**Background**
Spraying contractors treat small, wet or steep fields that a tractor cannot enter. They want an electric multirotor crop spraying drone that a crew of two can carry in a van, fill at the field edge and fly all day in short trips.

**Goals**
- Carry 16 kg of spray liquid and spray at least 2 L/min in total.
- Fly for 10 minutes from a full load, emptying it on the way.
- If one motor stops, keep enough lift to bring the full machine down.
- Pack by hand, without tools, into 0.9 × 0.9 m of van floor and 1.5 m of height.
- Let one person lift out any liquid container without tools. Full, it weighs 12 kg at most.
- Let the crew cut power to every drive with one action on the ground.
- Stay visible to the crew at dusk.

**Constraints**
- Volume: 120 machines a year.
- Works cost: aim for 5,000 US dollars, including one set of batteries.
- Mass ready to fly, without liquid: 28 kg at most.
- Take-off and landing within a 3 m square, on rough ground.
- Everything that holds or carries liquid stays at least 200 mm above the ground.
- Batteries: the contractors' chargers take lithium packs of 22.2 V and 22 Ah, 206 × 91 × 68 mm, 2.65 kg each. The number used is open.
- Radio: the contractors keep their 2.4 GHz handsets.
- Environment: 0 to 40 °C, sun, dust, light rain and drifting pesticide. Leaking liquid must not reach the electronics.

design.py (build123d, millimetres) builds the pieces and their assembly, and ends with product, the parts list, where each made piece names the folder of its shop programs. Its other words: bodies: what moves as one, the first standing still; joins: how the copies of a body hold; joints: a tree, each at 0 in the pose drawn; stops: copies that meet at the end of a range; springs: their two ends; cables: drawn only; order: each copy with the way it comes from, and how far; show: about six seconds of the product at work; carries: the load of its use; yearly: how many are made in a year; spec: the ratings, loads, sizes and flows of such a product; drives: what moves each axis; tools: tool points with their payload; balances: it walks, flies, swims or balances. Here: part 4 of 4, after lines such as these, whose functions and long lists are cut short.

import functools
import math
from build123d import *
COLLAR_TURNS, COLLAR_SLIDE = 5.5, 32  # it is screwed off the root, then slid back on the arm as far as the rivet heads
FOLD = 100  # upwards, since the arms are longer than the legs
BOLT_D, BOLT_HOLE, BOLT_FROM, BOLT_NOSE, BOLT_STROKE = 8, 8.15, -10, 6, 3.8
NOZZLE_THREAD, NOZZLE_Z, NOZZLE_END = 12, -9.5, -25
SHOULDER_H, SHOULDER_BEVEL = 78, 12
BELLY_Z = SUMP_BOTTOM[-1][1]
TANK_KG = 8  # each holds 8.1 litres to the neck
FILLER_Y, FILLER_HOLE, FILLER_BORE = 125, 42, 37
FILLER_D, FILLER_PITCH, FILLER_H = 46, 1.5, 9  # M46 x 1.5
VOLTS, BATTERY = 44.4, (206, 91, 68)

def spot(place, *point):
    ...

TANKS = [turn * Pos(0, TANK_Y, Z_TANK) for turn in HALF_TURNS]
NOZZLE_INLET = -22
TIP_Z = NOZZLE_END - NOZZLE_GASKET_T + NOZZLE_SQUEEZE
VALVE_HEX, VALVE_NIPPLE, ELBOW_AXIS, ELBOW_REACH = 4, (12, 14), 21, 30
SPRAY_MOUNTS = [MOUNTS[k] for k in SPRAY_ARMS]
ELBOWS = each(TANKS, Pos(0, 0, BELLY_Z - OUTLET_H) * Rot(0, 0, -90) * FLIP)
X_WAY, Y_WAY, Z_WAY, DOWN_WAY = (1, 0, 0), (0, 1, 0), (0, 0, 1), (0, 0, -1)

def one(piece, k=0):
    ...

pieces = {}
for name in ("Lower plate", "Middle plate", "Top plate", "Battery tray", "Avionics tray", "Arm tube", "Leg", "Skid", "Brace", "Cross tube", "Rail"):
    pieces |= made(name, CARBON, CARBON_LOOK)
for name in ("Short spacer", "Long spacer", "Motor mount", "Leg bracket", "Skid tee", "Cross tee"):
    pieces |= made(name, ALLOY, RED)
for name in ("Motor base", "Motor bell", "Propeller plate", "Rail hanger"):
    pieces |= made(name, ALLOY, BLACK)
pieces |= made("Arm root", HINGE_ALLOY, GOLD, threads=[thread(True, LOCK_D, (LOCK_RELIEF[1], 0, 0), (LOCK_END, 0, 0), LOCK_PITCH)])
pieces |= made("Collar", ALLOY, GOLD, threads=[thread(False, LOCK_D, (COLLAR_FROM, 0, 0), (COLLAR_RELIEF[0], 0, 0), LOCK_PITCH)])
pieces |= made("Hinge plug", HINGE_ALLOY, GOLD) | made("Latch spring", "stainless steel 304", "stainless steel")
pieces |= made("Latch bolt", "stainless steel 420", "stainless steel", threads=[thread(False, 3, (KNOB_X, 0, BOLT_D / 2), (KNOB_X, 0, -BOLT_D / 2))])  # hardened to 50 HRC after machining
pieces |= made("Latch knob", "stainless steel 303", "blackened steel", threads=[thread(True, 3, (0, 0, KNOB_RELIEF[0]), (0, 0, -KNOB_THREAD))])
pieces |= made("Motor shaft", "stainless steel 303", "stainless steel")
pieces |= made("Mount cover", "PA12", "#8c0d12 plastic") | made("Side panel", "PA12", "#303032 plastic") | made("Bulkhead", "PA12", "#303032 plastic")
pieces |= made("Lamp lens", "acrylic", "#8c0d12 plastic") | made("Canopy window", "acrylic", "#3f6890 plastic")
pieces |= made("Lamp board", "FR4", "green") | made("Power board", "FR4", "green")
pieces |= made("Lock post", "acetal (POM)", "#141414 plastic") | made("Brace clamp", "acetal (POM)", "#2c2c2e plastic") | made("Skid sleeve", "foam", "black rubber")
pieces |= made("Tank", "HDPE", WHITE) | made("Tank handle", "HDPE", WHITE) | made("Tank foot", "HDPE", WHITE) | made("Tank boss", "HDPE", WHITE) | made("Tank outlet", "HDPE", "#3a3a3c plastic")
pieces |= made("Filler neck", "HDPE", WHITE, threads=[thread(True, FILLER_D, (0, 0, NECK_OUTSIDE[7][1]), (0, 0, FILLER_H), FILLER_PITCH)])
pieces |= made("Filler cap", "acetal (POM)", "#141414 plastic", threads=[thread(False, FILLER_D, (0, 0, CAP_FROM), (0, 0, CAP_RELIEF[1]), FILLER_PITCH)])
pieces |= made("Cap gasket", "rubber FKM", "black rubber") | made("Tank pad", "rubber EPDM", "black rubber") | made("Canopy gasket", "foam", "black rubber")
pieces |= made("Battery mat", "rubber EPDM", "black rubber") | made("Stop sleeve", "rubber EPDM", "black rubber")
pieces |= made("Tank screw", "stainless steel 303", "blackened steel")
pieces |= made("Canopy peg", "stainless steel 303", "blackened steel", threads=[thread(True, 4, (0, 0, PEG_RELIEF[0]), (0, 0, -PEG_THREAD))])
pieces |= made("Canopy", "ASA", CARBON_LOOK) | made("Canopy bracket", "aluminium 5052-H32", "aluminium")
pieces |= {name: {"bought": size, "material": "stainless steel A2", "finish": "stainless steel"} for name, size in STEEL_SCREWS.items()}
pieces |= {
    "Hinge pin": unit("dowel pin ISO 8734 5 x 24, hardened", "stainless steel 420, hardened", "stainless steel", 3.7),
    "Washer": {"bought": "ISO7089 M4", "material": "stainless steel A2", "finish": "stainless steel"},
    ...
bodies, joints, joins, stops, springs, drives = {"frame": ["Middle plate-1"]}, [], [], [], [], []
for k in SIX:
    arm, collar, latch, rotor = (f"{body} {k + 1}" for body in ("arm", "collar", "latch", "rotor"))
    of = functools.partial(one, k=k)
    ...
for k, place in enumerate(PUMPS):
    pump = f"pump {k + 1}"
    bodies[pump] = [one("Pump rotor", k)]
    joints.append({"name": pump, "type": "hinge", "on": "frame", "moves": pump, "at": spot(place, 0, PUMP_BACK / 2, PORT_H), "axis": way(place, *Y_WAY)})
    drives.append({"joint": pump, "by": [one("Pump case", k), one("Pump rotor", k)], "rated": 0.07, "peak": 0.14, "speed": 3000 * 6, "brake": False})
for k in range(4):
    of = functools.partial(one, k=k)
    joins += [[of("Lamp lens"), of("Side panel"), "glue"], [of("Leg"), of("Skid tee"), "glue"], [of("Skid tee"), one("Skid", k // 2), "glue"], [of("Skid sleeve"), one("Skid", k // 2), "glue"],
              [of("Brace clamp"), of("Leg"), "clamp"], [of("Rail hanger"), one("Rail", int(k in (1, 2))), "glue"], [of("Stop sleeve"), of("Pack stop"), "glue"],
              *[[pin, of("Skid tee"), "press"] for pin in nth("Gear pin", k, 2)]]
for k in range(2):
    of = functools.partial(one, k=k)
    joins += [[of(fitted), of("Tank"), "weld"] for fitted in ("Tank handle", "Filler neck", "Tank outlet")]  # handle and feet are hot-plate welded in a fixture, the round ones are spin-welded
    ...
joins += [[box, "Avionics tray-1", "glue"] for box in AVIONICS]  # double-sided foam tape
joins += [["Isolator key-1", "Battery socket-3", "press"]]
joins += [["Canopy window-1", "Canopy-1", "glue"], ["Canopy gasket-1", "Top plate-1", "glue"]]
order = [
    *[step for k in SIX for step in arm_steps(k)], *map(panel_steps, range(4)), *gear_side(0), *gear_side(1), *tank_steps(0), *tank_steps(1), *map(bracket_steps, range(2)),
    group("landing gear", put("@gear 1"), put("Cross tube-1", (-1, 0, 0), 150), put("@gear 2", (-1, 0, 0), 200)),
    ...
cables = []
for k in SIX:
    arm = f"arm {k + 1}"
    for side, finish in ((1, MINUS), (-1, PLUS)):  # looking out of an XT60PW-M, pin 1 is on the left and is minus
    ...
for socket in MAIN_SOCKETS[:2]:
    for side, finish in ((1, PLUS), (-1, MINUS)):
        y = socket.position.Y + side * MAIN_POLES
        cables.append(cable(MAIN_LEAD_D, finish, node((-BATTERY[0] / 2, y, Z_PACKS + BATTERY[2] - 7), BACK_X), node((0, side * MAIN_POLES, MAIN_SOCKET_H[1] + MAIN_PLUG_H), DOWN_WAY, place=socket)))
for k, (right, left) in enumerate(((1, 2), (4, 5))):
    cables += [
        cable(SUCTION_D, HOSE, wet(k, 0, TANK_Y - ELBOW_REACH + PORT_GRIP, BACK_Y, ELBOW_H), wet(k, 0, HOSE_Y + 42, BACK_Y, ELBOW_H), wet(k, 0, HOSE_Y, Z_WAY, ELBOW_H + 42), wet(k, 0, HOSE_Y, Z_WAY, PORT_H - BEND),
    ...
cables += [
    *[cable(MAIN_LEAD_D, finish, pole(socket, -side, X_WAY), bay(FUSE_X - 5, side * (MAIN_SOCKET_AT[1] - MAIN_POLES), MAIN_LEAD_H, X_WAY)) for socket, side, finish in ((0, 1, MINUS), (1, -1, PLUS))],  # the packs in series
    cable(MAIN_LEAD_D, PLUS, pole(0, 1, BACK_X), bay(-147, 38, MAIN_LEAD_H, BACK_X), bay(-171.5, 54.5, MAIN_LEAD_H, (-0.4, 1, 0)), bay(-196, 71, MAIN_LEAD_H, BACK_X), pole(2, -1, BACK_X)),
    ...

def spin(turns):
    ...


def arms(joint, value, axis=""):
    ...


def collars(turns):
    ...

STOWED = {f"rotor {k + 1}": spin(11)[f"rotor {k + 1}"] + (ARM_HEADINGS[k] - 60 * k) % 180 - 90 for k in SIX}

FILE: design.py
product = {
    "name": "Six-rotor crop spraying drone with twin tanks",
    "yearly": 120,
    "pieces": pieces, "bodies": bodies, "joins": joins, "joints": joints, "stops": stops, "springs": springs, "drives": drives, "cables": cables, "order": order,
    "tools": [{"on": one("Tank", k), "at": spot(TANKS[k], 0, 0, BELLY_Z / 2), "payload_kg": TANK_KG} for k in range(2)],
    "balances": True,
    "carries": [{"on": [one("Tank", k)], "newtons": 10 * TANK_KG} for k in range(2)],
    "show": [{"move": spin(2), "seconds": 1}, {"move": spin(10), "seconds": 2.5, "steady": True}, {"move": spin(11) | STOWED, "seconds": 0.8},
             {"move": collars(COLLAR_TURNS), "seconds": 0.4}, {"move": arms("collar", COLLAR_SLIDE, ".slide") | arms("latch", BOLT_STROKE), "seconds": 0.3},
             {"move": arms("fold", FOLD), "seconds": 1.2}, {"move": arms("latch", 0), "seconds": 0.2}, {"move": arms("latch", BOLT_STROKE), "seconds": 0.2},
             {"move": arms("fold", 0), "seconds": 1}, {"move": collars(COLLAR_TURNS) | arms("latch", 0), "seconds": 0.3}, {"move": collars(0), "seconds": 0.4}],
    "spec": {"grams": 21600,
             "volts": VOLTS,
             "loads": [*[{"on": one("Motor base", k), "newtons": 124, "way": Z_WAY} for k in range(2)],  # full thrust on a side arm and on a corner arm
                       {"joint": "fold 1", "newton_metres": 45}],  # a hand on a folded arm; with more, the aircraft tips
             "flows": [*[{"of": "water", "bar": 0.03, "in": spot(tank, 0, FILLER_Y, SHOULDER_H + FILLER_H - 2), "out": spot(elbow, ELBOW_REACH - 2, 0, ELBOW_AXIS), "bore": 4} for tank, elbow in zip(TANKS, ELBOWS)],
                       *[{"of": "water", "bar": 3, "in": spot(mount, NOZZLE_INLET + 2, 0, NOZZLE_Z), "out": spot(mount, 0, 0, TIP_Z - 4), "bore": 1} for mount in SPRAY_MOUNTS]]},
}
